**Kick-off: solar teaching kit, plane on a stand**

Our school and hobby-shop customers want a solar construction kit for children of 10 and up. One set of pieces builds six toys: a plane on a stand, a revolving plane, a windmill, an airboat, a car and a puppy. This project covers the plane, whose propeller turns when the sun falls on its panel. Pieces should serve several toys wherever they can.

We make components on our own lines and have a toolroom. Tooling can be spread over 500,000 kits a year; hand work can't. The pieces in the plane, bought ones included, should cost no more than $1.50.

**Needs**
- The child builds it without screws, liquid glue, tools or a battery, and can take it apart again. No push above 70 N.
- Supply: 1.2 V and 0.09 W in full sun. The propeller starts by itself and never exceeds 5,000 rpm.
- The panel can be set anywhere from level to 60 degrees, and stays there with half as much again as its own weight's moment in hand.
- At every setting: at most 170 mm long, 70 mm wide and 100 mm high. At most 35 g built.
- It stands unaided on a table, survives a fall from 0.75 m, and tolerates a sunny window sill at 50 °C.
- Toy safety to EN 71-1.

**Fixed by the other toys**
- The windmill's mast stands in a 6.2 mm round socket, 6 mm deep. Its head enters the drive unit from below through an opening of 5.6 x 5.8 mm.
- Pieces plug together with 3 mm round pegs.
- The drive unit is common to all six toys and must offer a turning 3 mm peg at both ends.
- The airboat's hull must float and stay dry inside.

# The design

**What the sun and the child ask of it**

The supply is 1.2 V at 75 mA, so every loss counts. The child's hands set the largest steady forces: up to 70 N on a push fit, against a toy of about 30 g that weighs 0.3 N. The hinges carry little. A solar module of about 8 g, tilted back on an arm of up to 36 mm, gives 0.08 N x 36 mm = 2.9 N mm, or about 3.2 with link and wires. A fall from 0.75 m brings 0.3 N x 0.75 m = 0.23 J, which means over 70 N if it is stopped within 3 mm. The motor must stay in place then too.

**A boat hull as the stand**

A separate base plate of 100 x 60 x 1.2 mm would take 7.6 g of plastic and a tool of its own, against the cost aim. The kit already holds a hull, so I turn it upside down. It is 110 mm long and 61.4 mm wide, and stands on its rim. One of the puppy's legs becomes the strut that carries the plane.

A slot runs from behind the mast socket out through the stern, 4.3 mm wide at first and 8.3 mm over its last 19 mm. Two 2.9 mm bars cross it, one for the strut and one for the panel's link. The slot has its own walls up to the rim, so the boat stays dry. The strut's front edge bears on the slot's front end, which stops the plane from falling forward.

**Where the panel goes**

Flat on the deck, the panel would lie in the shade of the plane and couldn't tilt. On the plane's back, aiming it would mean aiming the plane. I hang it behind the stern on a link with a hinge at each end.

The hull holds it down: 15 g about 50 mm ahead of the stern edge gives 750 g mm, against 8 g x 21 mm = 170 g mm from the module at its farthest.

The link's last 7.3 mm is cranked up by 47 degrees. This lifts the module's bar 5.3 mm above the link's line, over the stern.

**Hinges that hold without a screw**

A friction screw needs a tool and more pieces. Instead, C-shaped forks snap over round bars and grip them by 0.2 mm across the diameter. A slot behind each seat turns the jaws into long springs. Two heels narrow the slot's entrance to 1 mm, so that a hard push can't wedge the bar into it.

On the hull's bars I estimate 10 N mm of friction for a fork 4 mm wide, and 5 at the loosest fit. The strut's fork has that width: leaned fully back, the plane asks 0.075 N x 25 mm = 1.9 N mm. The panel asks 1.5 x 3.2 = 4.8 N mm, so such a fork could lose only 0.2 to a hot window sill. The link's fork at the hull is therefore 8 mm wide, which doubles the friction at the same stress, to 20 N mm and 10 at the loosest fit.

The push that snaps it on doubles too. The barbs spread the jaws 1.8 times as far as the seat does. With friction of 0.3 and a lead-in that slopes by 0.14, that takes 20 / 1.45 / 0.3 x 1.8 x 0.44 = 36 N, and about 47 at the tightest fit. The jaws see an estimated 30 MPa as they snap on, but 41 at the tightest fit, where ABS yields at 42. These figures need tests.

**One gear stage to slow the propeller**

A small coreless motor, 6 x 12 mm, runs at 12,000 rpm on 1.2 V. With the propeller straight on its shaft, the free speed would be more than twice the limit. A 10-tooth pinion and a 31-tooth wheel bring it to 12,000 / 3.1 = 3,870 rpm.

The motor gives 0.06 mN m at stall, so the propeller gets 0.06 x 3.1 x 0.85 = 0.16 mN m. Against this stand:
- Bearing friction, from 0.013 N of weight and 0.04 N of tooth load: 0.053 N x 0.3 x 0.6 mm = 0.01 mN m.
- Air drag at free speed, with an assumed torque coefficient of 0.01: 0.01 x 1.2 x 64.5² x 0.054⁵ = 0.023 mN m.

So it should start readily and run a little below its free speed.

The teeth are module 0.3, with centres 6.15 mm apart. Moulded housings scatter, so the teeth are deep, with 0.12 mm of tip clearance and 0.09 mm of backlash.

**A shaft trapped in the seam**

The 1.2 mm steel shaft runs in 1.3 mm seats moulded into the housing. The cost aim rules out bushes, and the load is only about 0.05 N. The housing is split along the shaft's axis, so the child lays the geared shaft in and closes the other half over it.

A 2 mm shoulder on the shaft stops the wheel and takes the propeller's pull. Caps at both ends carry the 3 mm pegs that the other toys need. The nose cap's 9.6 mm disc also covers the nose opening.

The motor snaps into two catches in the upper half. Catches alone could let it tip out in a fall, so two saddles on the lower half close under it with 0.05 mm of play. Each saddle is slotted to straddle the shaft.

**Push fits for a thumb**

The 3 mm peg sockets in the belly and the propeller have six sides: three flats are tight by 0.08 mm and three are clear. The tight flats give way like crush ribs, so the hub isn't split. Four 1.5 mm pins close the housing and three close the panel's frame. Their holes have long lead-ins, so that they grip only near the end of the stroke. I estimate 60 N to close a seam and 40 N for a peg. Notches in both seams let a fingernail open them.

**Wires without a plug**

The child pushes bared wire ends between the coils of close-wound springs. Two springs are soldered to the panel and two to the motor's leads. Plus and minus are marked on wings and frame. The two wires are 135 mm long, and a slack loop in the hull's slot lets the hinges move.

The panel is a bought laminate, 26 x 30.6 mm. It needs 0.09 W from the 0.74 W of sunlight that passes the frame's 25 x 29.6 mm window, or 12 per cent efficiency. Two adhesive foam pads hold it, and the frame stays 0.2 mm clear, so nothing pushes the frame off.

**How half a million are made**

Housing, hull, strut, link, fin, propeller, caps, tray and frame are injection moulded in ABS, which is tough, springy and cheap at this volume. Walls are mostly 1.1 to 1.2 mm, with draft. The tools need no sliding cores:
- The two halves of a tool meet at the centres of the hull's and tray's bars.
- The long slots in the plane's back let the steel reach the motor's catches.

Pinion and wheel are moulded in acetal, for low friction. The shaft is cut from wire and its shoulder is upset, which wastes almost nothing. The terminal springs are coiled and plated for soldering, and the pads are cut from foam tape. Motor and panel are bought.

**Order of building**

1. Press the pinion onto the motor, snap the motor into the upper half and lay in its two springs.
2. Press the caps onto the geared shaft, lay it in, and press the lower half on.
3. Push in the strut and the propeller, and clip on the fin.
4. Stick pads and panel into the tray, and press the frame on.
5. Clip the plane, the link and the module in place, then connect the wires.

The strut must go into the plane before it is clipped to the hull, because the peg's 40 N would prise its fork open on the bar.

**Check against the brief**

- Length, at most 170 mm: met, 153 mm as set and about 154 at the worst panel setting.
- Width, at most 70 mm: met, 61.4 mm.
- Height, at most 100 mm: met, 85 mm with a blade upright, and about 89 with the plane leaned back.
- Mass, at most 35 g: met by estimate, 31 g.
- Supply: met by the panel's rating, 1.2 V and 75 mA.
- Propeller speed, at most 5,000 rpm: not shown. It is 3,870 free at 1.2 V, but a lightly loaded panel gives more, and 1.55 V reaches the limit. The gear ratio must be checked against the panel's open-circuit voltage and the motor's scatter, and raised if need be. Starting in the sun: to be tested.
- Panel from level to 60 degrees: met; with the link raised by 25 degrees, the module swings from level to 136 - 25 = 111.
- Holding: 10 / 3.2 = 3.1 times at the loosest fit by estimate, where 1.5 is asked; to be tested. That is for new jaws; a hot window sill will lower it.
- No screws, liquid glue or battery: met. Without a store of energy, shading the panel stops the toy.
- No tools, and pushes under 70 N: estimated at 60 for the seams; to be tested. The force that puts pinion, wheel and caps on their steel shafts must be worked out; if it is too much for a hand, they must come machine-pressed. Taking apart: notches provided; to be tested.
- Standing unaided: met, by the balance above.
- Fall, and EN 71-1: to be tested.
- 50 °C: to be tested. The jaws stay stressed on their bars, so heat will relax their grip. With 1.5 x 3.2 = 4.8 N mm asked, the link's fork may lose 5.2 of its 10 at the loosest fit, about half. This and the snap-on stress at the tightest fit are the weakest points. Tests must show that the fork keeps those 4.8 N mm after heating to 50 °C and still snaps on by hand. Otherwise the link needs jaws that are both longer and thicker, or a plastic that creeps less. The press fits relax too, and need the same heating.
- Mast socket, 6.2 mm wide at its floor and 6 deep below the deck, belly opening, 5.6 x 5.8 mm at its narrowest, and 3 mm pegs at both ends: met.
- Pieces that serve several toys: met for the hull, the leg and the drive unit.
- Floating and dry: the slot is walled off; to be tested.
- Cost: not costed; all pieces must be priced against the $1.50 before release. The shared hull and leg, the seats without bushes and the screwless joints serve it.

Two more points stay open. The springs are the wires' only strain relief; if a tug harms a soldered joint, tray and housing need a wire clamp. The housing is open to dust at its slots, which need covers if it stalls the teeth.

design.py (build123d, millimetres) builds the pieces and their assembly, and ends with product, the parts list, where each made piece names the folder of its shop programs. Its other words: bodies: what moves as one, the first standing still; joins: how the copies of a body hold; joints: a tree, each at 0 in the pose drawn; after: joints that move first; holds_by: the pair that keeps a setting, or hand, or load; stops: copies that meet at the end of a range; couples: gears, screws, belts and cables; cables: drawn only; order: each copy with the way it comes from, and how far; show: about six seconds of the product at work; yearly: how many are made in a year; spec: the ratings, loads, sizes and flows of such a product; drives: what moves each axis. Part 1 of 2:

FILE: design.py
"""6-in-1 solar kit, built as the stationary plane. The nose points to -y."""
import math
from collections import namedtuple
from functools import cache

from build123d import *


WALL, RIB_T = 1.1, 1
DRAFT = 0.7
CRUSH, HOLE_PLAY = 0.08, 0.14  # a push fit has three flats that are tight on the pin, and three that are clear
PIN_FUNNEL, FRAME_FUNNEL = 1.4, 1.2  # the small pins grip only beyond this longer lead-in, so that a thumb closes a seam
SHAFT_PRESS = 0.04  # of the gears and caps on the steel shafts
PRY_H = 0.6  # notches in the seams take a fingernail or a blade
SIGN_L, SIGN_W, SIGN_H = 2.8, 0.6, 0.15  # the polarity signs that the wires are connected by; plus is on +x

# Hull
HULL_W, HULL_L, DECK_Z = 61.4, 110, 23.4
BOW_L, STERN_R = 40, 14.5
HULL_WALL, HULL_LEAN, DECK_EDGE_R, CAMBER_R = 1.2, 8, 5.5, 68
LIP_W, LIP_T = 1.6, 1
DECK_ROWS = [(-56, 14), (-40, 5.4), (-24, 1.2), (-8, 0.1), (8, 0), (24, 0.1), (40, 1.4), (56, 5)]  # (y, fall of the centre line)
MAST_Y, MAST_D, MAST_RING_D, MAST_RING_H, MAST_DEPTH = 3.2, 6.2, 8.7, 0.5, 6
SLOT_Y, SLOT_W = 18.7, 4.3
LINK_SLOT_Y, LINK_SLOT_W = 36, 8.3  # the slot's stern end is wider, for the link's fork
BAR_D, BAR_Z, STRUT_BAR_Y, LINK_BAR_Y = 2.9, 16.2, 25.6, 40
STERN_RIBS_Y, STERN_RIB_Z = (30, 34.4), 13  # take the airboat's legs
BOW_RIB_X, BOW_RIB_Y, BOW_RIB_Z = 15, (-27, -15), 14  # take the airboat's chassis

# Forks that clip over the bars. A slot behind the seat makes both jaws long friction springs, which are drawn as moulded, into the bar.
# The bar's diameter, the slot's depth from its centre, and the half height at the jaws' roots and tips
Fork = namedtuple("Fork", "bar depth root tip")
HULL_FORK = Fork(BAR_D, 4.7, 3.2, 2.55)  # of the strut and the link
TRAY_FORK = Fork(BAR_D, 4, 2.6, 2.3)
FIN_FORK = Fork(2.4, 4.4, 2.1, 2.1)
FORK_GRIP = 0.2  # across the bar: twice the mouldings' scatter
FORK_BARB, FORK_SLOT_IN = 0.08, 0.15  # the barbs and the slot's flanks stand in from the seat
FORK_NECK, FORK_HEEL_L, FORK_HEEL_R = 1, 0.8, 0.6  # a heel on each jaw closes the seat to this neck, and keeps the bar out of the slot
FORK_REACH, FORK_FLARE, FORK_TIP_R = 2.4, 0.15, 0.5
FORK_BACK, FORK_RELIEF = 0.5, 1  # the back's centre from the slot's end; the gap that leaves a jaw free

# Strut, about its fork
PITCH = 10  # the plane climbs at this angle
STRUT_T, STRUT_EDGE_R = 4, 1.5
STRUT_OUTLINE = [(2.5, 4.3), (-7.76, 4.3), (-12.8, 28), (-12.2, 29.5), (-7.9, 29.5), (-7.1, 28)]
STRUT_PEG_Y, STRUT_TOP, PEG_D, STRUT_PEG_L, PEG_ROOT_R = -10, 29.5, 3, 4, 0.3
TONGUE_L, TONGUE_T = 6, 2

# Fuselage, from the nose along the shaft: (station, half width, back's height, belly's depth)
BODY_ROWS = [(0, 5.4, 5.6, 4.4), (3, 7.6, 8.2, 5.5), (7, 9.3, 10.5, 6.5), (12, 10, 11.5, 7.1), (17, 9.7, 11.6, 7.3),
             (22, 8.7, 11, 7), (26.5, 7.5, 9.4, 6), (30.5, 6, 7.3, 4.8), (34.2, 3.8, 4.6, 3.2)]
BODY_L, BACK_FULLNESS, BELLY_FULLNESS = BODY_ROWS[-1][0], (0.78, 0.62), (0.66, 0.55)
BODY_TOP, BODY_SIDE = 12, 12  # clear of the back, the belly and the flanks
POD_X, POD_R, POD_Y, POD_BORE = 6.4, 3.3, (14, 30.5), 4.5  # the pods that hold the springs
FLANK_SLOT_X, FLANK_SLOT_Y = 4.8, (24.2, 26.6)
COCKPIT_W, COCKPIT_Y, COCKPIT_L, COCKPIT_BAR, COCKPIT_FLOOR = 6.4, 5.55, 3.2, 1.3, 2
BACK_SLOT_X, BACK_SLOT_Y = (0.8, 3.3), (10.9, 22.9)
FIN_BAR_D, FIN_BAR_L, FIN_BAR_Y, FIN_BAR_Z = FIN_FORK.bar, 6.8, 29.3, 8
FIN_WELL_W, FIN_WELL_L = 3.6, 6.2
WING_SPAN, WING_Y, WING_T, WING_TIP_R = 46, (10.5, 22.8), 2, 4.8
WING_MID, WING_CHORD = sum(WING_Y) / 2, WING_Y[1] - WING_Y[0]
WING_TOP, WING_RIM, WING_SKIN, WING_RIBS_X = -0.3, 1.5, 1, (12.4, 14.9)
WING_PEG_X, WING_PEG_D, WING_PEG_Z = 18.6, 5, -5.2
ROUNDEL_X, ROUNDEL_Y, ROUNDEL_D = 13.5, 18.5, 4.4
FLANK_PRY_X, FLANK_PRY_Y = 7.8, [(11, 15.1), (17.3, 22.8)]  # above the wings
SOCKET_Y, SOCKET_D, SOCKET_Z = 20.1, 5.6, -7.7
SOCKET_TOP = SOCKET_Z + STRUT_PEG_L + 0.3 + WALL
HATCH_W, HATCH_Y = 5.8, (8.3, 14.3)  # takes the windmill's mast
BODY_PINS, PIN_D, PIN_L, BOSS_CORE_L = [(7.2, 8.6), (3.7, 31)], 1.5, 2.4, 4.3
CRADLE_Y, CRADLE_Z, CRADLE_BARB, CRADLE_GRIP = (12.6, 16.6), 3.35, 0.35, 0.05
SADDLES_Y, SADDLE_W, SADDLE_TOP, SADDLE_PLAY, SADDLE_SLOT = (15.3, 20.7), 4.2, 3.7, 0.05, 1.8  # under the motor, on each side of its middle
MOTOR_STOP_X = 2.3  # the stops bear on the motor's rim, clear of the pinion's collar
SLIT_POST_X, SLIT_DEPTH = 3.4, 0.9

# Drive
MOTOR_D, MOTOR_L, MOTOR_Y, MOTOR_RPM = 6, 12, 11, 12000
MOTOR_SHAFT_D, MOTOR_SHAFT_L, MOTOR_BOSS_D, MOTOR_BOSS_L, MOTOR_CAP_L = 0.8, 4.6, 1.8, 0.5, 1.5
MODULE, PINION_TEETH, GEAR_TEETH, SHIFT, BACKLASH = 0.3, 10, 31, 0.4, 0.09
CENTRES = MODULE * (PINION_TEETH + GEAR_TEETH) / 2
RATIO = GEAR_TEETH / PINION_TEETH
PINION_FACE, PINION_COLLAR = 3, 0.9
PINION_TIP, GEAR_TIP, TIP_CLEARANCE = 1.3, 1, 0.4  # in modules: deep teeth, which run from 0.07 under the centre distance to 0.22 over
PINION_COLLAR_D = MODULE * (PINION_TEETH + 2 * PINION_TIP) + 0.1
GEAR_FACE, GEAR_HUB_D, GEAR_HUB_L = 1.5, 3, 0.7
SHAFT_D, SHAFT_L, SHAFT_Y, SHAFT_CHAMFER = 1.2, 42, -4, 0.15
SEAT_D, SEAT_END, NOSE_HOLE_D, END_FLOAT = SHAFT_D + 0.1, 5.9, 4, 0.2
SHOULDER_D, SHOULDER_L, SHOULDER_Y = 2, 0.5, SEAT_END + END_FLOAT  # upset on the shaft: it stops the gear and takes the propeller's pull
KNURLS_Y = [(-3.5, -0.5), (7, 8.6)]  # straight knurls under the nose cap and the gear, which goes on over the plain tail

# Shaft caps
DISC_D, DISC_T, DISC_GAP, CAP_HUB_D = 9.6, 1.2, 0.3, 3.4
COLLAR_D, COLLAR_L, CAP_PEG_L = 5, 1.2, 4
CAP_HUB_L = DISC_GAP + WALL - END_FLOAT
TAIL_CAP_L, TAIL_CAP_BORE_L = 6, 3.2

# Propeller
PROP_ANGLE = -34
HUB_D, HUB_L, HUB_FLATS, HUB_EYE_D, HUB_EYE_L = 9.4, 5.2, 8.4, 2.6, 0.9
BLADE_EDGE = [(1.9, 2.5), (2.8, 8), (3.6, 15.5), (3.1, 21), (1.7, 25.3), (0, 27)]  # (half chord, radius)
BLADE_ROOT_T, BLADE_TIP_T, BLADE_EDGE_R, BLADE_ANGLE, BLADE_Z = 2.3, 1.1, 0.5, 18, 1.9

# Fin, about its fork
FIN_OUTLINE = [(-4.2, 2.35), (-3.1, 8), (-0.3, 13.3), (4.5, 16.8), (7.9, 15.2), (9.7, 10.4), (10.2, 4.8), (9.7, -1)]
FIN_HEEL = [(6.4, -1.9), (-1, 2.35)]
FIN_T, FIN_TIP_T, FIN_FORK_W, FIN_STEP_Z, FIN_LEAN = 1.6, 0.3, 3.2, 8.2, 15

# Link, from the fork on the hull
LINK_W, LINK_T, LINK_L, CRANK_L, CRANK_ANGLE = 4, 4, 27, 7.3, 47
LINK_FORK_W, LINK_FORK_L = 8, 7.3  # at the hull: twice the link's width doubles the friction at the same stress
LINK_GROOVE_W, LINK_GROOVE_END, LINK_WEB = 1.7, 2.5, 1.2
LINK_ANGLE = -4.5

# Solar module, about the seam over the tray's bar
MODULE_W, MODULE_FRONT, MODULE_REAR, MODULE_NOSE_L = 33.2, -25, 25.4, 13.5
MODULE_TAIL_W = 14
CROSS_SLOT_X, CROSS_SLOT_Y = 3.7, (17, 19.2)
TRAY_FRONT_H, TRAY_REAR_H, TRAY_EDGE_R, TRAY_RAMP_Y, TRAY_SIDE_IN = 5.6, 7.5, 4.4, (-11, -1), 2
TRAY_BAR_Z, KEEL_W, KEEL_ROOF_Z, KEEL_GAP_Y = -5.9, 4.3, -3.8, (-4.2, 5)
KEEL_HOLES_Y, KEEL_HOLE_W = [(-16.4, -5.3), (6.1, 12.3), (15.5, 23.3)], 3.6
TRAY_SLOTS = [(4.1, 5.9, -19.6), (6.9, 9.7, -19)]  # from x, to x, front end
TRAY_SLOT_END, TRAY_WINDOW_X, TRAY_WINDOW_Y = 3.5, (4.1, 13.2), (4.5, 8.3)
CROWN = [(MODULE_FRONT - 1, 0.9), (6, 2.4), (MODULE_REAR + 1, 2.3)]
FRAME_EDGE_R, WINDOW_W, WINDOW_L, WINDOW_R, WINDOW_LEAN = 1.5, 25, 29.6, 0.8, 12
FRAME_PINS = [(0, -20.6), (-11.4, 21.3), (11.4, 21.3)]
FRAME_PRY_Y, FRAME_PRY_DEPTH, FRAME_SIGN_X, FRAME_SIGN_Y = (-12, -7), 1.3, 8.4, 21.6
PANEL_PLAY = 0.2  # the frame's rebate stays clear of the panel, so nothing loads the frame's pins
PANEL_W, PANEL_L, PANEL_T, PANEL_Y = 26, 30.6, 2.5, -1.9
RESIN_H, RESIN_EDGE, CELL_FINGERS, CELL_FINGER_PITCH = 0.75, 1.4, 10, 2.1
PAD_W, PAD_L, PAD_T, PAD_R, PAD_X = 8, 12, 2, 0.5, 7.8  # under the panel's middle; they hold it by their adhesive, unsqueezed
PAD_Z, PAD_LAND_X = -PANEL_T - PAD_T, (5.4, 10.8)  # ribs carry the front floor's level on under the pads
PANEL_SPRING_X, PANEL_SPRING_Z = 7, -1.1

# Terminal springs and wires
SPRING_D, SPRING_WIRE, SPRING_TURNS = 4.2, 0.5, 17
SPRING_PITCH = SPRING_WIRE  # coil on coil, with 1.3 N of initial tension: a bared end of 0.4 is pinched with 6 N
SPRING_TAIL, SPRING_BEND_R, SPRING_Y = 4, 0.75, 20.1
SPRING_ROOM = 0.7  # beyond a spring's end, for its coils to open
WIRE_D, LEAD_D = 1.3, 0.4
SPRING_L, COIL_R = SPRING_PITCH * SPRING_TURNS, (SPRING_D - SPRING_WIRE) / 2
TAIL_R = math.hypot(COIL_R, SPRING_BEND_R)  # from a spring's axis to its tail
TAIL_X = POD_X - math.sqrt(TAIL_R ** 2 - SLIT_DEPTH ** 2)
POD_BORE_Y = (SPRING_Y - SPRING_BEND_R - 0.1, SPRING_Y + SPRING_L + SPRING_ROOM)
PANEL_END = PANEL_Y + PANEL_L / 2
PANEL_SPRING_Y = PANEL_END + SPRING_BEND_R + 0.1
PANEL_TAIL_Z = -PANEL_T - SPRING_WIRE / 2 - PANEL_SPRING_Z
PANEL_TAIL_X = math.sqrt(TAIL_R ** 2 - PANEL_TAIL_Z ** 2)

BOTH = (-1, 1)
ABOVE = (Align.CENTER, Align.CENTER, Align.MIN)


def tan(degrees):
    return math.tan(math.radians(degrees))


def polar(length, degrees):
    return Vector(length * math.cos(math.radians(degrees)), length * math.sin(math.radians(degrees)))


def block(xs, ys, tip, root, draft=DRAFT):
    """A rib, or the steel of a slot: xs by ys at the height tip, growing by the draft toward root."""
    with BuildPart() as part:
        for z in (tip, root):
            grow = 2 * abs(z - tip) * tan(draft)
            with BuildSketch(Plane.XY.offset(z)), Locations((sum(xs) / 2, sum(ys) / 2)):
                Rectangle(abs(xs[1] - xs[0]) + grow, abs(ys[1] - ys[0]) + grow)
        loft(ruled=True)
    return part.part


def boss(x, y, d, tip, root):
    """A round boss, d across at the height tip, growing by the draft toward root."""
    with BuildPart() as part:
        with Locations(Plane((x, y, tip), z_dir=(0, 0, root - tip))):
            Cone(d / 2, d / 2 + abs(root - tip) * tan(DRAFT), abs(root - tip), align=ABOVE)
    return part.part


def pin(x, y, d, root, tip, lead=0.3):
    """An upright push-fit pin with a lead-in."""
    with BuildPart() as part:
        with Locations(Plane((x, y, root), z_dir=(0, 0, tip - root))):
            Cylinder(d / 2, abs(tip - root), align=ABOVE)
        chamfer(part.edges().filter_by_position(Axis.Z, tip - 0.01, tip + 0.01), lead)
    return part.part


def pin_hole(x, y, d, mouth, floor, lead=0.2, tight=CRUSH, play=HOLE_PLAY, funnel=0):
    """The steel of an upright, six-sided hole that grips a pin of diameter d."""
    r = (d - tight) / 2
    with BuildPart() as part:
        entry = Plane((x, y, mouth), x_dir=(1, 0, 0), z_dir=(0, 0, floor - mouth))
        with BuildSketch(entry):  # the flats give like crush ribs, so the hub doesn't crack
            RegularPolygon(r, 3, major_radius=False)
            RegularPolygon((d + play) / 2, 3, major_radius=False, rotation=180, mode=Mode.INTERSECT)
        extrude(amount=abs(floor - mouth))
        with Locations(entry):
            Cone(r * 1.16 + lead, r * 0.9, lead + r * 0.26 + funnel, align=ABOVE)  # lead-in
    return part.part


def shaft_hole(d, mouth, floor, lead=0.2):
    """On a shaft all six flats bear, so that the piece runs true."""
    return pin_hole(0, 0, d, mouth, floor, lead, SHAFT_PRESS, -SHAFT_PRESS)


def rod_y(x, z, d, ys):
    """A cylinder that lies fore and aft."""
    return Solid.make_cylinder(d / 2, ys[1] - ys[0], Plane((x, ys[0], z), x_dir=(0, 0, -1), z_dir=(0, 1, 0)))


def rod_x(y, z, d, length):
    """A cylinder that lies across the centre line."""
    return Solid.make_cylinder(d / 2, length, Plane((-length / 2, y, z), x_dir=(0, 0, 1), z_dir=(1, 0, 0)))


def polarity_signs(x, y):
    """A plus at (x, y) and a minus at (-x, y)."""
    with BuildSketch() as signs:
        with Locations((x, y), (-x, y)):
            Rectangle(SIGN_L, SIGN_W)
        with Locations((x, y)):
            Rectangle(SIGN_W, SIGN_L)
    return signs.sketch


def fork_gap(fork):
    """What a fork leaves open, its mouth toward +x: the slot, the neck between the heels, a seat that grips the bar, two barbs and a lead-in."""
    r = (fork.bar - FORK_GRIP) / 2
    throat, slot = r - FORK_BARB, r - FORK_SLOT_IN
    back, heel = slot - fork.depth, -r - FORK_HEEL_L
    barb = math.sqrt(r * r - throat * throat)
    side = [(0, throat), (barb + 0.3, throat), (FORK_REACH, r + FORK_FLARE), (2 * FORK_REACH, r + FORK_FLARE)]
    with BuildSketch() as gap:
        with BuildLine():
            flanks = Polyline((back, -slot), (heel, -slot), (heel, slot), (back, slot))
            TangentArc(flanks @ 1, flanks @ 0, tangent=flanks % 1)
        make_face()
        fillet(gap.vertices().group_by(Axis.X)[-1], FORK_HEEL_R)
        Rectangle(-back, FORK_NECK, align=(Align.MAX, Align.CENTER))
        Circle(r)
        Polygon(*[(x, -y) for x, y in side], *side[::-1], align=None)
    return gap.sketch


def fork_blank(fork):
    """A fork's outside, its mouth toward +x."""
    back = FORK_BACK - fork.depth
    with BuildSketch() as blank:
        with BuildLine():
            jaws = Polyline((back, -fork.root), (FORK_REACH, -fork.tip), (FORK_REACH, fork.tip), (back, fork.root))
            TangentArc(jaws @ 1, jaws @ 0, tangent=jaws % 1)
        make_face()
        fillet(blank.vertices().group_by(Axis.X)[-1], FORK_TIP_R)
    return blank.sketch


# ---------------------------------------------------------------- hull

def hull_plan(inset):
    half, shoulder, stern = HULL_W / 2 - inset, BOW_L - HULL_L / 2, HULL_L / 2 - inset
    with BuildSketch() as plan:
        with BuildLine():
            Polyline((-half, shoulder), (-half, stern), (half, stern), (half, shoulder))
            EllipticalCenterArc((0, shoulder), half, BOW_L - inset, start_angle=180, arc_size=180)
        make_face()
        fillet(plan.vertices().group_by(Axis.Y)[-1], STERN_R - inset)
    return plan.sketch


@cache
def hull_form(under):
    """The upturned hull as a solid, `under` mm below its outer face."""
    with BuildPart() as deck:
        for k, (y, fall) in enumerate(DECK_ROWS):
            a, b = DECK_ROWS[max(k - 1, 0)], DECK_ROWS[min(k + 1, len(DECK_ROWS) - 1)]
            top = DECK_Z - fall - under * math.hypot(1, (b[1] - a[1]) / (b[0] - a[0]))
            half = HULL_W / 2
            edge = top - half ** 2 / 2 / (CAMBER_R - under)
            with BuildSketch(Plane.XZ.offset(-y)):
                with BuildLine():
                    ThreePointArc((-half, edge), (0, top), (half, edge))
                    Polyline((half, edge), (half, -5), (-half, -5), (-half, edge))
                make_face()
        loft()
    with BuildPart() as form:
        for z in (0, DECK_Z + 1):
            with BuildSketch(Plane.XY.offset(z)):
                add(hull_plan(LIP_W + under + z * tan(HULL_LEAN)))
        loft(ruled=True)
        add(deck.part, mode=Mode.INTERSECT)
        fillet(form.faces().sort_by(Axis.Z)[-1].edges(), DECK_EDGE_R - under)
    return form.part


@cache
def hull_skin():
    with BuildPart() as skin:
        add(hull_form(0))
        with BuildSketch():
            add(hull_plan(0))
        extrude(amount=LIP_T)
        fillet(skin.faces().filter_by(Plane.XY).sort_by(Axis.Z)[1].inner_wires()[0].edges(), LIP_W)
        with Locations((0, MAST_Y, DECK_Z - 1)):
            Cylinder(MAST_RING_D / 2, 1 + MAST_RING_H, align=ABOVE)
        fillet(skin.edges().group_by(Axis.Z)[-1], MAST_RING_H * 0.8)
    return skin.part


def hull_bars():
    return [rod_x(y, BAR_Z, BAR_D, width + HULL_WALL) for y, width in ((STRUT_BAR_Y, SLOT_W), (LINK_BAR_Y, LINK_SLOT_W))]


def hull_slot(wall, tip, root):
    """The slot, narrow at the strut and wide at the link, grown by `wall` at its sides and front."""
    parts = [(SLOT_W, SLOT_Y, LINK_SLOT_Y + 1), (LINK_SLOT_W, LINK_SLOT_Y, HULL_L / 2 + 1)]
    return [block((-width / 2 - wall, width / 2 + wall), (front - wall, rear), tip, root) for width, front, rear in parts]


@cache
def hull_room():
    """The hollow side, with the lower part of the slot."""
    with BuildPart() as room:
        add(hull_form(HULL_WALL))
        add(hull_slot(HULL_WALL, 0, DECK_Z), mode=Mode.SUBTRACT)
        add(boss(0, MAST_Y, MAST_D + 2 * HULL_WALL, DECK_Z - MAST_DEPTH - HULL_WALL, DECK_Z), mode=Mode.SUBTRACT)
        for y in STERN_RIBS_Y:
            add(block((-HULL_W, HULL_W), (y - RIB_T / 2, y + RIB_T / 2), STERN_RIB_Z, DECK_Z), mode=Mode.SUBTRACT)
        for s in BOTH:
            add(block((s * BOW_RIB_X - RIB_T / 2, s * BOW_RIB_X + RIB_T / 2), BOW_RIB_Y, BOW_RIB_Z, DECK_Z), mode=Mode.SUBTRACT)
        add([part.cut(*hull_bars()) for part in hull_slot(0, BAR_Z, 0)])
    return room.part


@cache
def hull_openings():
    """The mast socket and the upper part of the slot."""
    with BuildPart() as openings:
        add(hull_slot(0, BAR_Z, DECK_Z + 1))
        add(hull_bars(), mode=Mode.SUBTRACT)
        add(boss(0, MAST_Y, MAST_D, DECK_Z - MAST_DEPTH, DECK_Z + 1))  # for the windmill's mast
    return openings.part


def make_hull():
    with BuildPart() as hull:
        add(hull_skin())
        add(hull_room(), mode=Mode.SUBTRACT)
        add(hull_openings(), mode=Mode.SUBTRACT)
    return hull.part


# ---------------------------------------------------------------- strut, link, fin

def strut_hollow():
    """The leg is cored out from its far side."""
    with BuildPart() as hollow:
        with BuildSketch(Plane.YZ.offset(-STRUT_T / 2)):
            Polygon(*STRUT_OUTLINE[::-1], align=None)
            offset(amount=-WALL, kind=Kind.INTERSECTION)
            add(fork_blank(HULL_FORK), rotation=-90, mode=Mode.SUBTRACT)
        extrude(amount=STRUT_T - WALL, dir=(1, 0, 0), taper=1)
    return hollow.part


def make_strut():
    shoulder = STRUT_OUTLINE[0][1]
    with BuildPart() as strut:
        with BuildSketch(Plane.YZ) as leg:
            Polygon(*STRUT_OUTLINE[::-1], align=None)
            fillet(leg.vertices().filter_by_position(Axis.Y, STRUT_TOP - 3, STRUT_TOP - 1), 3)
        extrude(amount=STRUT_T / 2, both=True)
        near = strut.faces().sort_by(Axis.X)[-1]
        fillet(near.edges().filter_by_position(Axis.Z, shoulder + 1, STRUT_TOP - 0.1), STRUT_EDGE_R)
        add(strut_hollow(), mode=Mode.SUBTRACT)
        with BuildSketch(Plane.YZ):
            add(fork_blank(HULL_FORK), rotation=-90)
        extrude(amount=STRUT_T / 2, both=True)
        fillet(strut.edges().filter_by(Axis.X).sort_by_distance((0, -HULL_FORK.root, shoulder))[0], FORK_RELIEF * 0.8)
        with BuildSketch(Plane.YZ) as tongue:  # it stands off the fork, so that both jaws can spring
            inner = HULL_FORK.root + FORK_RELIEF
            Polygon((-TONGUE_L, shoulder), (-TONGUE_L, -FORK_REACH), (-inner, -FORK_REACH), (-inner, shoulder), align=None)
            fillet(tongue.vertices().group_by(Axis.X)[0].sort_by(Axis.Y)[0], 1)
        extrude(amount=TONGUE_T / 2, both=True)
        with BuildSketch(Plane.YZ):
            add(fork_gap(HULL_FORK), rotation=-90)
        extrude(amount=STRUT_T, both=True, mode=Mode.SUBTRACT)
        add(pin(0, STRUT_PEG_Y, PEG_D, STRUT_TOP, STRUT_TOP + STRUT_PEG_L, lead=0.5))
        fillet(strut.edges().filter_by(GeomType.CIRCLE).filter_by(lambda e: abs(e.radius - PEG_D / 2) < 0.01).sort_by_distance((0, STRUT_PEG_Y, STRUT_TOP))[0], PEG_ROOT_R)
    return strut.part


LINK_END = Vector(LINK_L, 0) + polar(CRANK_L, CRANK_ANGLE)


def make_link():
    knee = Vector(LINK_L, 0)
    ends = [(Location((0, 0), 180), HULL_FORK), (Location(LINK_END, CRANK_ANGLE), TRAY_FORK)]

    def bar(width, short):
        """The cranked strip; the centres of its round ends lie that far short of each fork's slot."""
        with BuildSketch() as strip:
            for place, fork in ends:
                end = (place * Pos(-fork.depth - short, 0)).position
                SlotCenterPoint((end + knee) / 2, knee, width)
            fillet(strip.vertices().sort_by_distance(knee + polar(width / 2, 90 + CRANK_ANGLE / 2))[0], width / 2)
        return strip.sketch

    with BuildPart() as link:
        with BuildSketch(Plane.YZ) as outline:
            add(bar(LINK_T, 0))
            for place, fork in ends:
                add(place * fork_blank(fork))
                add(place * fork_gap(fork), mode=Mode.SUBTRACT)
            fillet(outline.vertices().filter_by_position(Axis.X, HULL_FORK.depth + 1, LINK_L / 2), 3)
        extrude(amount=LINK_W / 2, both=True)
        for s in BOTH:
            with BuildSketch(Plane.YZ.offset(s * LINK_WEB / 2)):
                add(bar(LINK_GROOVE_W, LINK_GROOVE_END))
            extrude(amount=s * LINK_W, mode=Mode.SUBTRACT)
        with BuildSketch(Plane.YZ):  # the fork at the hull is wider than the link
            add(outline.sketch_local)
            Rectangle(2 * LINK_FORK_L, LINK_L, mode=Mode.INTERSECT)
        extrude(amount=LINK_FORK_W / 2, both=True)
    return link.part


def make_fin():
    def blade():
        with BuildSketch() as outline:
            with BuildLine():
                Spline(*FIN_OUTLINE)
                Polyline(FIN_OUTLINE[-1], *FIN_HEEL, FIN_OUTLINE[0])
            make_face()
            fillet(outline.vertices().filter_by_position(Axis.X, FIN_HEEL[0][0] - 0.1, 20), 2)
        return outline.sketch

    with BuildPart() as fin:
        with BuildSketch(Plane.YZ.offset(-FIN_T / 2 - FIN_TIP_T)):
            add(blade())
        extrude(amount=FIN_T + FIN_TIP_T, dir=(1, 0, 0))
        near = fin.faces().sort_by(Axis.X)[-1]
        fillet([e for e in near.edges() if e.center().Z > 5 or e.center().Y > 4], FIN_T * 0.45)
        with BuildSketch(Plane.YZ.offset(-FIN_T / 2)), Locations(Location(polar(FIN_STEP_Z, 90 + FIN_LEAN), FIN_LEAN)):
            Rectangle(40, 20, align=(Align.CENTER, Align.MAX))  # the tip is thicker on the far side
        extrude(amount=-FIN_T, mode=Mode.SUBTRACT)
        with BuildSketch(Plane.YZ), GridLocations(2 * FIN_FORK.root + FORK_RELIEF, 0, 2, 1):  # slits free both jaws from the blade
            SlotCenterToCenter(2 * (FIN_FORK.depth - FORK_BACK), FORK_RELIEF, rotation=90)
        extrude(amount=FIN_FORK_W, both=True, mode=Mode.SUBTRACT)
        with BuildSketch(Plane.YZ):
            add(fork_blank(FIN_FORK), rotation=-90)
        extrude(amount=FIN_FORK_W / 2, both=True)
        with BuildSketch(Plane.YZ):
            add(fork_gap(FIN_FORK), rotation=-90)
        extrude(amount=FIN_FORK_W, both=True, mode=Mode.SUBTRACT)
    return fin.part


# ---------------------------------------------------------------- gearbox housing

@cache
def half_body(side, under=0):
    """The fuselage above (1) or below (-1) the seam, `under` mm below its outer face."""
    sections, (rise, shoulder) = [], BACK_FULLNESS if side > 0 else BELLY_FULLNESS
    for k, (y, half, back, belly) in enumerate(BODY_ROWS):
        a, b = BODY_ROWS[max(k - 1, 0)], BODY_ROWS[min(k + 1, len(BODY_ROWS) - 1)]
        inset = [under * math.hypot(1, (b[i] - a[i]) / (b[0] - a[0])) for i in (1, 2 if side > 0 else 3)]
        w, h = half - inset[0], side * ((back if side > 0 else belly) - inset[1])
        poles = [(w, 0), (0.98 * w, rise * h), (shoulder * w, (1.6 - rise / 2) * h)]  # these crown at h
        with BuildSketch(Plane.XZ.offset(-y)) as section:
            with BuildLine():
                Bezier(*poles, *[(-x, z) for x, z in poles[::-1]])
                Line((-w, 0), (w, 0))
            make_face()
        sections.append(section.sketch)
    end = under + 0.01 + BODY_TOP * tan(DRAFT)  # nose and tail lean in by the draft
    with BuildPart() as body:
        loft(sections)
        add(block((-WING_SPAN, WING_SPAN), (end, BODY_L - end), side * BODY_TOP, -side), mode=Mode.INTERSECT)
    return body.part


def half_space(side):
    return block((-40, 40), (-20, 60), 0, side * 20, draft=0)


def pods(side):
    with BuildPart() as pod:
        add([rod_y(s * POD_X, 0, 2 * POD_R, POD_Y) for s in BOTH])
        fillet(pod.edges().group_by(Axis.Y)[-1], 1.4)
        add(half_space(side), mode=Mode.INTERSECT)
    return pod.part


def body_room(side, ribs, boss_d):
    """The room in a housing half, less its ribs: spring pockets, pin bosses and shaft seats are the same in both."""
    root = side * BODY_TOP
    with BuildPart() as room:
        add(half_body(side, WALL))
        add(ribs, mode=Mode.SUBTRACT)
        for s in BOTH:
            add(block((s * (POD_X - POD_BORE / 2 - 1), s * BODY_SIDE), (FLANK_SLOT_Y[1], BODY_L), 0, root), mode=Mode.SUBTRACT)
            x, y = BODY_PINS[0]
            add(boss(s * x, y, boss_d, 0, root), mode=Mode.SUBTRACT)
            add(block((s * x, s * BODY_SIDE), (y - boss_d * 0.4, y + boss_d * 0.4), 0, root), mode=Mode.SUBTRACT)
            x, y = BODY_PINS[1]
            add(boss(s * x, y, boss_d, 0, root), mode=Mode.SUBTRACT)
            add(rod_y(s * POD_X, 0, POD_BORE, POD_BORE_Y))
        add(rod_y(0, 0, SEAT_D, (0, BODY_L)))
        add(rod_y(0, 0, NOSE_HOLE_D, (0, WALL)))
    return room.part


def flank_slots(side):
    """The wires are pushed between the springs' coils through these."""
    return [block((s * FLANK_SLOT_X, s * BODY_SIDE), FLANK_SLOT_Y, 0, side * BODY_TOP) for s in BOTH]


def cockpit(way, grow, tip, root):
    """The front (-1) or rear (1) half of the oval cockpit."""
    with BuildPart() as half:
        for z in (tip, root):
            more = grow + abs(z - tip) * tan(1)
            with BuildSketch(Plane.XY.offset(z)), Locations((0, COCKPIT_Y + way * COCKPIT_BAR / 2)):
                Ellipse(COCKPIT_W / 2 + more, COCKPIT_L + more)
        loft(ruled=True)
        edge = COCKPIT_Y + way * (COCKPIT_BAR / 2 - grow)
        add(block((-10, 10), (edge, edge + way * 10), tip, root), mode=Mode.INTERSECT)
    return half.part


def fin_bar():
    with BuildPart() as bar:
        add(rod_x(FIN_BAR_Y, FIN_BAR_Z, FIN_BAR_D, FIN_BAR_L))
        fillet(bar.edges().filter_by(GeomType.CIRCLE), 0.8)
    return bar.part


def fin_well(toward):
    ys = (FIN_BAR_Y - FIN_WELL_L / 2, FIN_BAR_Y + FIN_WELL_L / 2)
    return block((-FIN_WELL_W / 2, FIN_WELL_W / 2), ys, FIN_BAR_Z, toward).cut(fin_bar())


@cache
def motor_half_skin():
    with BuildPart() as skin:
        add(half_body(1))
        add(pods(1))
        add(fin_bar())
        with BuildSketch(Plane.XY.offset(FIN_BAR_Z)), Locations((0, FIN_BAR_Y)):  # cheeks under the bar's ends
            RectangleRounded(FIN_BAR_L, FIN_BAR_D, 0.8)
        extrude(amount=-3)
    return skin.part


@cache
def motor_half_room():
    motor_end = MOTOR_Y + MOTOR_L
    ribs = [cockpit(-1, 1, 0, BODY_TOP), block((-COCKPIT_W / 2, COCKPIT_W / 2), (0, COCKPIT_L), 0, BODY_TOP), fin_bar()]
    for s in BOTH:
        ribs += [block((s * MOTOR_STOP_X, s * 4.3), (MOTOR_Y - 1.3, MOTOR_Y - 0.1), CENTRES - 1.5, BODY_TOP),  # the motor's stops
                 block((s * MOTOR_STOP_X, s * FLANK_SLOT_X), (motor_end + 0.1, motor_end + 1.1), CENTRES - 1.5, BODY_TOP),
                 block((s * (FLANK_SLOT_X - RIB_T), s * (FLANK_SLOT_X + 0.3)), (motor_end + 0.1, FLANK_SLOT_Y[1]), CENTRES - 1.5, BODY_TOP),
                 block((s * SLIT_POST_X, s * BODY_SIDE), (POD_BORE_Y[0] - WALL - 0.1, POD_BORE_Y[0] - 0.1), 0, BODY_TOP)]
    with BuildPart() as room:
        add(body_room(1, ribs, PIN_D + 2 * RIB_T))
        jaw, tip = BACK_SLOT_X[1], MOTOR_D / 2 - CRADLE_BARB
        with BuildSketch(Plane.XZ.offset(-CRADLE_Y[0])):  # the two catches of the motor's cradle
            Polygon((jaw, CRADLE_Z), (jaw + RIB_T, CRADLE_Z), (jaw + RIB_T + 0.15, BODY_TOP), (jaw, BODY_TOP), (jaw, CENTRES), (tip, CENTRES), (tip, CRADLE_Z + 0.9), align=None)
            mirror(about=Plane.YZ)
        extrude(amount=CRADLE_Y[1] - CRADLE_Y[0], dir=(0, 1, 0), mode=Mode.SUBTRACT)
        add(block((-BACK_SLOT_X[0], BACK_SLOT_X[0]), BACK_SLOT_Y, CENTRES + MOTOR_D / 2, BODY_TOP, draft=0), mode=Mode.SUBTRACT)
        add(fin_well(0))
        for s in BOTH:
            add([block((s * FLANK_PRY_X, s * BODY_SIDE), ys, PRY_H, 0) for ys in FLANK_PRY_Y])
            add([pin_hole(s * x, y, PIN_D, 0, PIN_L + 0.2, funnel=PIN_FUNNEL) for x, y in BODY_PINS])
            add(boss(s * BODY_PINS[0][0], BODY_PINS[0][1], PIN_D - 0.3, BOSS_CORE_L, PIN_L))
            with BuildSketch(Plane.XZ.offset(-POD_BORE_Y[0])), Locations((s * TAIL_X, 0)):  # slit for the spring's tail
                Polygon((-0.6, 0), (0.6, 0), (SPRING_WIRE / 2, SLIT_DEPTH - 0.3), (SPRING_WIRE / 2, SLIT_DEPTH + 0.2),
                        (-SPRING_WIRE / 2, SLIT_DEPTH + 0.2), (-SPRING_WIRE / 2, SLIT_DEPTH - 0.3), align=None)
            extrude(amount=1.5, dir=(0, -1, 0))
    return room.part


@cache
def motor_half_windows():
    with BuildPart() as windows:
        add(cockpit(-1, 0, COCKPIT_FLOOR, BODY_TOP))
        add(rod_y(0, COCKPIT_FLOOR, 2, (0, COCKPIT_Y)), mode=Mode.SUBTRACT)  # the ridge over the front seat
        add(cockpit(1, 0, CENTRES, BODY_TOP))
        with BuildSketch(Plane.XZ.offset(-BACK_SLOT_Y[0])):  # the slots reach down to the catches, and form their seats
            inner, outer = BACK_SLOT_X
            Polygon((inner, CENTRES + MOTOR_D / 2), (inner - 0.05, BODY_TOP), (outer + 0.1, BODY_TOP), (outer, CENTRES), (MOTOR_D / 2, CENTRES - 0.5),
                    (MOTOR_D / 2 - CRADLE_BARB, CENTRES - math.sqrt(CRADLE_BARB * (MOTOR_D - CRADLE_BARB)) + 2 * CRADLE_GRIP), (inner + 0.8, CRADLE_Z + 1.2), align=None)
            mirror(about=Plane.YZ)
        extrude(amount=BACK_SLOT_Y[1] - BACK_SLOT_Y[0], dir=(0, 1, 0))
        add(fin_well(BODY_TOP))
        add(flank_slots(1))
    return windows.part


def make_motor_half():
    with BuildPart() as half:
        add(motor_half_skin())
        add(motor_half_room(), mode=Mode.SUBTRACT)
        add(motor_half_windows(), mode=Mode.SUBTRACT)
    return half.part


def wings():
    with BuildPart() as wing:
        with BuildSketch(Plane.XY.offset(WING_TOP)), Locations((0, WING_MID)):
            RectangleRounded(WING_SPAN, WING_CHORD, WING_TIP_R)
        extrude(amount=-WING_T)
        fillet(wing.edges().group_by(Axis.Z)[-1], 0.7)
        fillet(wing.edges().group_by(Axis.Z)[0], 0.5)
        with BuildSketch(Plane.XY.offset(WING_TOP - WING_SKIN)), Locations((0, WING_MID)):
            RectangleRounded(WING_SPAN - 2 * WING_RIM, WING_CHORD - 2 * WING_RIM, WING_TIP_R - WING_RIM)
            with Locations(*[(s * x, 0) for s in BOTH for x in WING_RIBS_X]):
                Rectangle(0.9, WING_CHORD, mode=Mode.SUBTRACT)
        extrude(amount=-WING_T, mode=Mode.SUBTRACT)
        add([boss(s * WING_PEG_X, WING_MID, WING_PEG_D, WING_PEG_Z, WING_TOP - WING_SKIN) for s in BOTH])
        fillet(wing.edges().group_by(Axis.Z)[0], 0.5)
        add([boss(s * WING_PEG_X, WING_MID, PEG_D, WING_TOP - WING_SKIN - 0.2, WING_PEG_Z) for s in BOTH], mode=Mode.SUBTRACT)
        with BuildSketch(Plane.XY.offset(WING_TOP)):
            with Locations(*[(s * ROUNDEL_X, ROUNDEL_Y) for s in BOTH]):
                Circle(ROUNDEL_D / 2)
            add(polarity_signs(ROUNDEL_X, ROUNDEL_Y), mode=Mode.SUBTRACT)
        extrude(amount=-SIGN_H, mode=Mode.SUBTRACT)
    return wing.part


@cache
def winged_half_skin():
    with BuildPart() as skin:
        add(half_body(-1))
        add(pods(-1))
        add(wings())
        add(boss(0, SOCKET_Y, SOCKET_D, SOCKET_Z, -5))
    return skin.part


@cache
def saddles():
    """Two ribs that straddle the shaft and shut the motor into its cradle."""
    with BuildPart() as ribs:
        for y, root in zip(SADDLES_Y, (-BODY_TOP, SOCKET_TOP - WALL / 2)):
            add(block((-SADDLE_W / 2, SADDLE_W / 2), (y - RIB_T / 2, y + RIB_T / 2), SADDLE_TOP, root, draft=0.5))
        add(rod_y(0, CENTRES, MOTOR_D + 2 * SADDLE_PLAY, (0, BODY_L)), mode=Mode.SUBTRACT)
        add(block((-SADDLE_SLOT / 2, SADDLE_SLOT / 2), (0, BODY_L), -SHAFT_D, CENTRES), mode=Mode.SUBTRACT)
    return ribs.part


@cache
def winged_half_room():
    ribs = [block((-2, 2), (0, WALL + 1.2), 0, -BODY_TOP), block((-0.5, 0.5), (0, SEAT_END), -1.5, -BODY_TOP),
            block((-2, 2), (SEAT_END - 1, SEAT_END), 0, -BODY_TOP), boss(0, SOCKET_Y, PEG_D + 2 * WALL, SOCKET_TOP, -BODY_TOP), saddles()]
    return body_room(-1, ribs, PIN_D + 0.6)


@cache
def winged_half_windows():
    with BuildPart() as windows:
        with BuildSketch(Plane.XY.offset(-BODY_TOP)), Locations((0, sum(HATCH_Y) / 2)):
            RectangleRounded(HATCH_W, HATCH_Y[1] - HATCH_Y[0], 0.8)
        extrude(amount=BODY_TOP * 2 / 3, taper=DRAFT)
        add(pin_hole(0, SOCKET_Y, PEG_D, SOCKET_Z, SOCKET_Z + STRUT_PEG_L + 0.3, lead=0.3))
        add(flank_slots(-1))
    return windows.part


def body_pins():
    """What stands above the seam: the four pins and the saddles' prongs."""
    return [pin(s * x, y, PIN_D, 0, PIN_L) for s in BOTH for x, y in BODY_PINS] + (saddles() & half_space(1)).solids()


def make_winged_half():
    with BuildPart() as half:
        add(winged_half_skin())
        add(winged_half_room(), mode=Mode.SUBTRACT)
        add(winged_half_windows(), mode=Mode.SUBTRACT)
        add(body_pins())
    return half.part


# ---------------------------------------------------------------- drive; each piece's axis is z, pointing to the nose, but to the tail in the tail cap

def make_motor():
    with BuildPart() as motor:
        Cylinder(MOTOR_D / 2, MOTOR_L - MOTOR_CAP_L, align=(Align.CENTER, Align.CENTER, Align.MAX))
        fillet(motor.edges().group_by(Axis.Z)[-1], 0.3)
        with Locations((0, 0, -MOTOR_L)):
            Cylinder(MOTOR_D / 2 - 0.15, MOTOR_CAP_L, align=ABOVE)  # brush cap
        Cylinder(MOTOR_BOSS_D / 2, MOTOR_BOSS_L, align=ABOVE)
        with Locations((0, 0, MOTOR_CAP_L - MOTOR_L)):
            Cylinder(MOTOR_SHAFT_D / 2 + 0.02, MOTOR_L, align=ABOVE, mode=Mode.SUBTRACT)
    return motor.part


def make_motor_rotor():
    inside = MOTOR_L - MOTOR_CAP_L - 0.05
    with BuildPart() as rotor:
        with Locations((0, 0, -inside)):
            Cylinder(MOTOR_SHAFT_D / 2, inside + MOTOR_SHAFT_L, align=ABOVE)
        chamfer(rotor.edges().group_by(Axis.Z)[-1], 0.1)
    return rotor.part


def spur_outline(teeth, shift, addendum, mate_addendum):
    """Involute teeth of 20 degrees, one of them on +x."""
    pitch = MODULE * teeth / 2
    base, root, tip = pitch * math.cos(math.radians(20)), pitch - MODULE * (mate_addendum + TIP_CLEARANCE), pitch + MODULE * addendum
    thick = MODULE * (math.pi / 2 + 2 * shift * tan(20)) - BACKLASH / 2

    def half_angle(r):
        roll = math.acos(min(base / r, 1))
        return math.degrees(thick / 2 / pitch + tan(20) - math.radians(20) - math.tan(roll) + roll)

    radii = (base, (base + tip) / 2, tip)
    with BuildSketch() as outline:
        with BuildLine():
            for k in range(teeth):
                at = k * 360 / teeth
                for s in BOTH:
                    Line(polar(root, at + s * half_angle(base)), polar(base, at + s * half_angle(base)))
                    ThreePointArc(*[polar(r, at + s * half_angle(r)) for r in radii])
                ThreePointArc(*[polar(tip, at + s * half_angle(tip)) for s in (-1, 0, 1)])
                ThreePointArc(*[polar(root, at + a) for a in (half_angle(base), 180 / teeth, 360 / teeth - half_angle(base))])
        make_face()
    return outline.sketch


def pinion_bore():
    return shaft_hole(MOTOR_SHAFT_D, 0, PINION_COLLAR + PINION_FACE)


def make_pinion():
    with BuildPart() as pinion:
        Cylinder(PINION_COLLAR_D / 2, PINION_COLLAR, align=ABOVE)
        with BuildSketch(Plane.XY.offset(PINION_COLLAR)):
            add(spur_outline(PINION_TEETH, SHIFT, PINION_TIP, GEAR_TIP))
        extrude(amount=PINION_FACE)
        add(pinion_bore(), mode=Mode.SUBTRACT)
    return pinion.part


def gear_bore():
    return shaft_hole(SHAFT_D, GEAR_FACE + GEAR_HUB_L, 0, lead=0.1)


def make_gear():
    with BuildPart() as gear:
        with BuildSketch():
            add(spur_outline(GEAR_TEETH, -SHIFT, GEAR_TIP, PINION_TIP))
        extrude(amount=GEAR_FACE)
        Cylinder(GEAR_HUB_D / 2, GEAR_FACE + GEAR_HUB_L, align=ABOVE)
        fillet(gear.faces().filter_by(Plane.XY).sort_by(Axis.Z)[1].inner_wires()[0].edges(), 0.4)
        add(gear_bore(), mode=Mode.SUBTRACT)
    return gear.part


def shaft_profile():
    """(radius, height) from the tail to the nose: chamfered ends, and the shoulder with a lead-in toward the seat."""
    r, c, front = SHAFT_D / 2, SHAFT_CHAMFER, SHAFT_Y + SHAFT_L - SHOULDER_Y
    shoulder = [(r, front - SHOULDER_L), (SHOULDER_D / 2, front - SHOULDER_L), (SHOULDER_D / 2, front - c), (SHOULDER_D / 2 - c, front), (r, front)]
    return [(0, 0), (r - c, 0), (r, c), *shoulder, (r, SHAFT_L - c), (r - c, SHAFT_L), (0, SHAFT_L)]


def make_shaft():
    with BuildPart() as shaft:
        with BuildSketch(Plane.XZ):
            Polygon(*shaft_profile(), align=None)
        revolve()
    return shaft.part


def nose_cap_bore():
    return shaft_hole(SHAFT_D, -CAP_HUB_L, -SHAFT_Y - DISC_GAP, lead=0.3)


def make_nose_cap():
    with BuildPart() as cap:
        Cylinder(DISC_D / 2, DISC_T, align=ABOVE)
        fillet(cap.edges().group_by(Axis.Z)[-1], 0.7)
        Cylinder(COLLAR_D / 2, DISC_T + COLLAR_L, align=ABOVE)
        Cylinder(PEG_D / 2, DISC_T + COLLAR_L + CAP_PEG_L, align=ABOVE)
        fillet(cap.edges().group_by(Axis.Z)[-1], 1.3)
        fillet(cap.faces().filter_by(Plane.XY).sort_by(Axis.Z)[2].inner_wires()[0].edges(), PEG_ROOT_R)
        Cylinder(CAP_HUB_D / 2, CAP_HUB_L, align=(Align.CENTER, Align.CENTER, Align.MAX))
        chamfer(cap.edges().group_by(Axis.Z)[0], 0.3)  # leads the hub in past the seat
        add(nose_cap_bore(), mode=Mode.SUBTRACT)
    return cap.part


def tail_cap_bore():
    return shaft_hole(SHAFT_D, 0, TAIL_CAP_BORE_L, lead=0.3)


def make_tail_cap():
    with BuildPart() as cap:
        Cylinder(COLLAR_D / 2, COLLAR_L, align=ABOVE)
        fillet(cap.edges().group_by(Axis.Z)[-1], 0.5)
        Cylinder(PEG_D / 2, TAIL_CAP_L, align=ABOVE)
        fillet(cap.edges().group_by(Axis.Z)[-1], 1)
        add(tail_cap_bore(), mode=Mode.SUBTRACT)
    return cap.part


BLADE_PLANE = Plane.XY.offset(BLADE_Z).rotated((0, -BLADE_ANGLE, 0))


def propeller_blade():
    """One blade along +y: a leaf with rounded edges that thins toward its tip, set at the pitch angle."""
    with BuildPart() as blade:
        with BuildSketch(BLADE_PLANE):
            with BuildLine():
                edge = Spline(*BLADE_EDGE, *[(-x, r) for x, r in BLADE_EDGE[-2::-1]])
                Line(edge @ 1, edge @ 0)
            make_face()
        extrude(amount=BLADE_ROOT_T, both=True)
        with BuildSketch(Plane(BLADE_PLANE.origin, x_dir=(0, 1, 0), z_dir=BLADE_PLANE.x_dir)):
            side = [(BLADE_EDGE[0][1] - 0.5, BLADE_ROOT_T / 2), (BLADE_EDGE[-1][1] + 0.5, BLADE_TIP_T / 2)]
            Polygon(*[(r, -t) for r, t in side], *side[::-1], align=None)
        extrude(amount=HUB_D, both=True, mode=Mode.INTERSECT)
        fillet(blade.edges().filter_by(GeomType.LINE, reverse=True), BLADE_EDGE_R)
    return blade.part


def propeller_bore():
    with BuildPart() as bore:
        Cone(COLLAR_D / 2 + 0.6, COLLAR_D / 2 + 0.2, COLLAR_L + 0.1, align=ABOVE)  # clears the cap's collar
        add(pin_hole(0, 0, PEG_D, COLLAR_L + 0.1, HUB_L - HUB_EYE_L, lead=0.3))
        with Locations((0, 0, HUB_L - HUB_EYE_L)):  # the peg's round end shows in this eye
            Cone((PEG_D - CRUSH) / 2, HUB_EYE_D / 2, HUB_EYE_L, align=ABOVE)
    return bore.part

def make_propeller():
    root = BLADE_EDGE[0][0] + 0.2
    with BuildPart() as propeller:
        with BuildSketch(Plane.XZ):
            with BuildLine():
                Polyline((HUB_EYE_D / 2 + 0.4, HUB_L), (0, HUB_L), (0, 0), (HUB_D / 2, 0))
                ThreePointArc((HUB_D / 2, 0), (HUB_D / 2 - 0.9, HUB_L * 0.55), (HUB_EYE_D / 2 + 0.4, HUB_L))
            make_face()
        revolve()
        Box(2 * HUB_D, HUB_FLATS, 2 * HUB_D, mode=Mode.INTERSECT)
        for turn in (0, 180):
            with BuildSketch(Plane.XZ.rotated((0, 0, turn + 180))):  # the flat behind the blade's root
                Polygon((-root, 0), (root, 0), (root, BLADE_Z - root * tan(BLADE_ANGLE)), (-root, BLADE_Z + root * tan(BLADE_ANGLE)), align=None)
            extrude(amount=HUB_FLATS / 2)
            add(propeller_blade(), rotation=(0, 0, turn))
        add(propeller_bore(), mode=Mode.SUBTRACT)
    return propeller.part


# ---------------------------------------------------------------- solar module

def module_plan(inset=0):
    half, shoulder = MODULE_W / 2 - inset, MODULE_FRONT + MODULE_NOSE_L
    flat, rear = MODULE_TAIL_W / 2, MODULE_REAR - inset
    with BuildSketch() as plan:
        with BuildLine():
            EllipticalCenterArc((0, shoulder), half, MODULE_NOSE_L - inset, start_angle=180, arc_size=180)
            Polyline((-half, shoulder), (-half, rear), (half, rear), (half, shoulder))
        make_face()
        fillet(plan.vertices().group_by(Axis.Y)[-1], half - flat)
    return plan.sketch


def cross_slots(tip, root, grow=0):
    """The wires are pushed between the panel springs' coils through these."""
    return [block((s * (CROSS_SLOT_X - grow), s * MODULE_W), (CROSS_SLOT_Y[0] - grow, CROSS_SLOT_Y[1] + grow), tip, root) for s in BOTH]


SPRING_SEAT_Y = (PANEL_END - 1, PANEL_SPRING_Y + SPRING_L + SPRING_ROOM)


def spring_seats():
    return [rod_y(s * PANEL_SPRING_X, PANEL_SPRING_Z, POD_BORE, SPRING_SEAT_Y) for s in BOTH]


def spring_mouths():
    """Above the springs' axes, the tray's seats open toward the seam."""
    return [block((s * PANEL_SPRING_X - POD_BORE / 2, s * PANEL_SPRING_X + POD_BORE / 2), SPRING_SEAT_Y, PANEL_SPRING_Z, 0, draft=5) for s in BOTH]


@cache
def tray_form(under):
    """The tray as a solid, `under` mm below its outer face: a shallow bowl with a deeper rear."""
    with BuildPart() as form:
        with BuildSketch():
            add(module_plan(under))
        extrude(amount=under - TRAY_FRONT_H)
        fillet(form.edges().group_by(Axis.Z)[0], TRAY_EDGE_R - under)
        for z, inset, front in ((0, 0.1, TRAY_RAMP_Y[0]), (under - TRAY_REAR_H, TRAY_SIDE_IN, TRAY_RAMP_Y[1])):
            with BuildSketch(Plane.XY.offset(z)):
                add(module_plan(under + inset))
                with Locations((0, front + under / 2)):
                    Rectangle(2 * MODULE_W, 60, align=(Align.CENTER, Align.MIN), mode=Mode.INTERSECT)
        loft(ruled=True)
        fillet(form.edges().group_by(Axis.Z)[0].filter_by_position(Axis.Y, 5, MODULE_REAR), 1.4 - under)
    return form.part


def tray_bar():
    return rod_x(0, TRAY_BAR_Z, BAR_D, KEEL_W + WALL)


def keel_gap():
    """The link's fork reaches up through the keel's roof here."""
    half = KEEL_W / 2 + (KEEL_ROOF_Z - TRAY_BAR_Z) * tan(DRAFT)
    return block((-half, half), KEEL_GAP_Y, TRAY_BAR_Z, 0).cut(tray_bar())


@cache
def tray_room():
    keel, floor = KEEL_W / 2 + 1, -TRAY_REAR_H
    with BuildPart() as room:
        add(tray_form(WALL))
        add(block((-keel, keel), (MODULE_FRONT, MODULE_REAR), KEEL_ROOF_Z + 1, floor), mode=Mode.SUBTRACT)
        add(cross_slots(0, floor, grow=1), mode=Mode.SUBTRACT)
        add([boss(x, y, PIN_D + 2, 0, floor) for x, y in FRAME_PINS], mode=Mode.SUBTRACT)
        for s in BOTH:
            x, y = FRAME_PINS[-1]
            add(block((s * x, s * MODULE_W), (CROSS_SLOT_Y[1], y + RIB_T), 0, floor), mode=Mode.SUBTRACT)  # joins a rear boss fully to its corner
            add(block([s * x for x in PAD_LAND_X], (TRAY_RAMP_Y[0], TRAY_WINDOW_Y[0]), PAD_Z, floor), mode=Mode.SUBTRACT)
        add([pin_hole(x, y, PIN_D, 0, -PIN_L - 0.3, funnel=FRAME_FUNNEL) for x, y in FRAME_PINS])
        add(spring_seats())
        add(spring_mouths())
        add(keel_gap())
        with BuildSketch(Plane.XY.offset(KEEL_ROOF_Z)):
            for front, rear in KEEL_HOLES_Y:
                with Locations((0, (front + rear) / 2)):
                    SlotOverall(rear - front, KEEL_HOLE_W, rotation=90)
        extrude(amount=1.2)
    return room.part


@cache
def tray_windows():
    below, top = -TRAY_REAR_H - 1, -3
    with BuildPart() as windows:
        add(block((-KEEL_W / 2, KEEL_W / 2), (MODULE_FRONT - 1, MODULE_REAR + 1), KEEL_ROOF_Z, below))
        add([keel_gap(), tray_bar()], mode=Mode.SUBTRACT)
        for s in BOTH:
            for inner, outer, front in TRAY_SLOTS:
                width = outer - inner
                with BuildSketch(Plane.XY.offset(below)), Locations((s * (inner + outer) / 2, (front + TRAY_SLOT_END) / 2)):
                    RectangleRounded(width, TRAY_SLOT_END - front, width * 0.4)
                extrude(amount=top - below, taper=DRAFT)
            add(block([s * x for x in TRAY_WINDOW_X], TRAY_WINDOW_Y, WALL - TRAY_REAR_H, below))
        add(cross_slots(0, below))
    return windows.part


def make_tray():
    with BuildPart() as tray:
        add(tray_form(0))
        add(tray_room(), mode=Mode.SUBTRACT)
        add(tray_windows(), mode=Mode.SUBTRACT)
    return tray.part


def frame_crown():
    """All that lies under the frame's top."""
    with BuildPart() as crown:
        with BuildSketch(Plane.YZ):
            with BuildLine():
                Spline(*CROWN)
                Polyline(CROWN[-1], (CROWN[-1][0], -4), (CROWN[0][0], -4), CROWN[0])
            make_face()
        extrude(amount=MODULE_W, both=True)
    return crown.part


def frame_recesses():
    """In the frame's underside: the springs' arches, the rebate over the panel and a pry notch in each side."""
    with BuildPart() as recesses:
        with BuildSketch(), Locations((0, PANEL_Y)):
            RectangleRounded(PANEL_W + 2 * PANEL_PLAY, PANEL_L + 2 * PANEL_PLAY, 1)
        extrude(amount=PANEL_PLAY)
        add(spring_seats())
        add([block((s * (MODULE_W / 2 - FRAME_PRY_DEPTH), s * MODULE_W), FRAME_PRY_Y, PRY_H, 0, draft=10) for s in BOTH])
    return recesses.part


def make_frame():
    with BuildPart() as signs:
        with BuildSketch(Plane.XY.offset(1.5)):
            add(polarity_signs(FRAME_SIGN_X, FRAME_SIGN_Y))
        extrude(amount=2)
        add(Pos(0, 0, SIGN_H) * frame_crown(), mode=Mode.INTERSECT)
    with BuildPart() as frame:
        with BuildSketch(Plane.XY.offset(-3)):
            add(module_plan())
        extrude(amount=8)
        add(frame_crown(), mode=Mode.INTERSECT)
        fillet(frame.faces().sort_by(Axis.Z)[-1].edges(), FRAME_EDGE_R)
        split(bisect_by=Plane.XY)
        for z in (0, 4):
            grow = z * tan(WINDOW_LEAN)
            with BuildSketch(Plane.XY.offset(z)), Locations((0, PANEL_Y)):
                RectangleRounded(WINDOW_W + 2 * grow, WINDOW_L + 2 * grow, WINDOW_R + grow)
        loft(ruled=True, mode=Mode.SUBTRACT)
        add(cross_slots(0, 4), mode=Mode.SUBTRACT)
        add(frame_recesses(), mode=Mode.SUBTRACT)
        add(signs.part)
        add([pin(x, y, PIN_D, 0, -PIN_L) for x, y in FRAME_PINS])
    return frame.part


def make_panel():
    """The laminate's face is z = 0; the collector fingers run fore and aft as fine grooves in the resin's top."""
    with BuildPart() as panel:
        with BuildSketch():
            RectangleRounded(PANEL_W, PANEL_L, 1)
        extrude(amount=-PANEL_T)
        for z, inset in ((0, 0.2), (RESIN_H * 0.65, RESIN_EDGE * 0.4), (RESIN_H, RESIN_EDGE)):  # the resin's rounded edge
            with BuildSketch(Plane.XY.offset(z)):
                RectangleRounded(WINDOW_W - 2 * inset, WINDOW_L - 2 * inset, 1.4)
        loft()
        with BuildSketch(Plane.XY.offset(RESIN_H)), GridLocations(CELL_FINGER_PITCH, 0, CELL_FINGERS, 1):
            Rectangle(0.2, PANEL_L - 6)
        extrude(amount=-0.05, mode=Mode.SUBTRACT)
        with BuildSketch(Plane.XZ.offset(-PANEL_L / 2)), Locations(*[(s * (PANEL_SPRING_X - PANEL_TAIL_X), -PANEL_T) for s in BOTH]):
            Rectangle(2, SPRING_WIRE + 0.1, align=(Align.CENTER, Align.MAX))  # solder pads that bed the springs' tails
            Rectangle(SPRING_WIRE + 0.04, 1, align=(Align.CENTER, Align.MAX), mode=Mode.SUBTRACT)
        extrude(amount=SPRING_TAIL, dir=(0, -1, 0))
    return panel.part


def make_pad():
    with BuildPart() as pad:
        with BuildSketch():
            RectangleRounded(PAD_W, PAD_L, PAD_R)
        extrude(amount=PAD_T)
    return pad.part


SPRING_HEEL = Vector(COIL_R, -SPRING_BEND_R, -SPRING_BEND_R)


def make_spring():
    """A close-wound terminal along z from 0, with a straight tail toward -z."""
    with BuildPart() as spring:
        with BuildLine() as path:
            tail = Line(SPRING_HEEL - (0, 0, SPRING_TAIL), SPRING_HEEL)
            TangentArc(SPRING_HEEL, (COIL_R, 0, 0), tangent=(0, 0, 1))
        with BuildSketch(Plane(tail @ 0)):
            Circle(SPRING_WIRE / 2 - 0.005)
        sweep(path=path.wire())
        with BuildSketch(Plane.XY.offset(-0.1)):
            Circle(SPRING_D / 2)
            Circle(SPRING_D / 2 - SPRING_WIRE, mode=Mode.SUBTRACT)
        extrude(amount=SPRING_L + 0.2)
    return spring.part


# ---------------------------------------------------------------- places

STRUT = Location((0, STRUT_BAR_Y, BAR_Z), (-PITCH, 0, 0))
BODY = STRUT * Pos(0, STRUT_PEG_Y - SOCKET_Y, STRUT_TOP - SOCKET_Z)
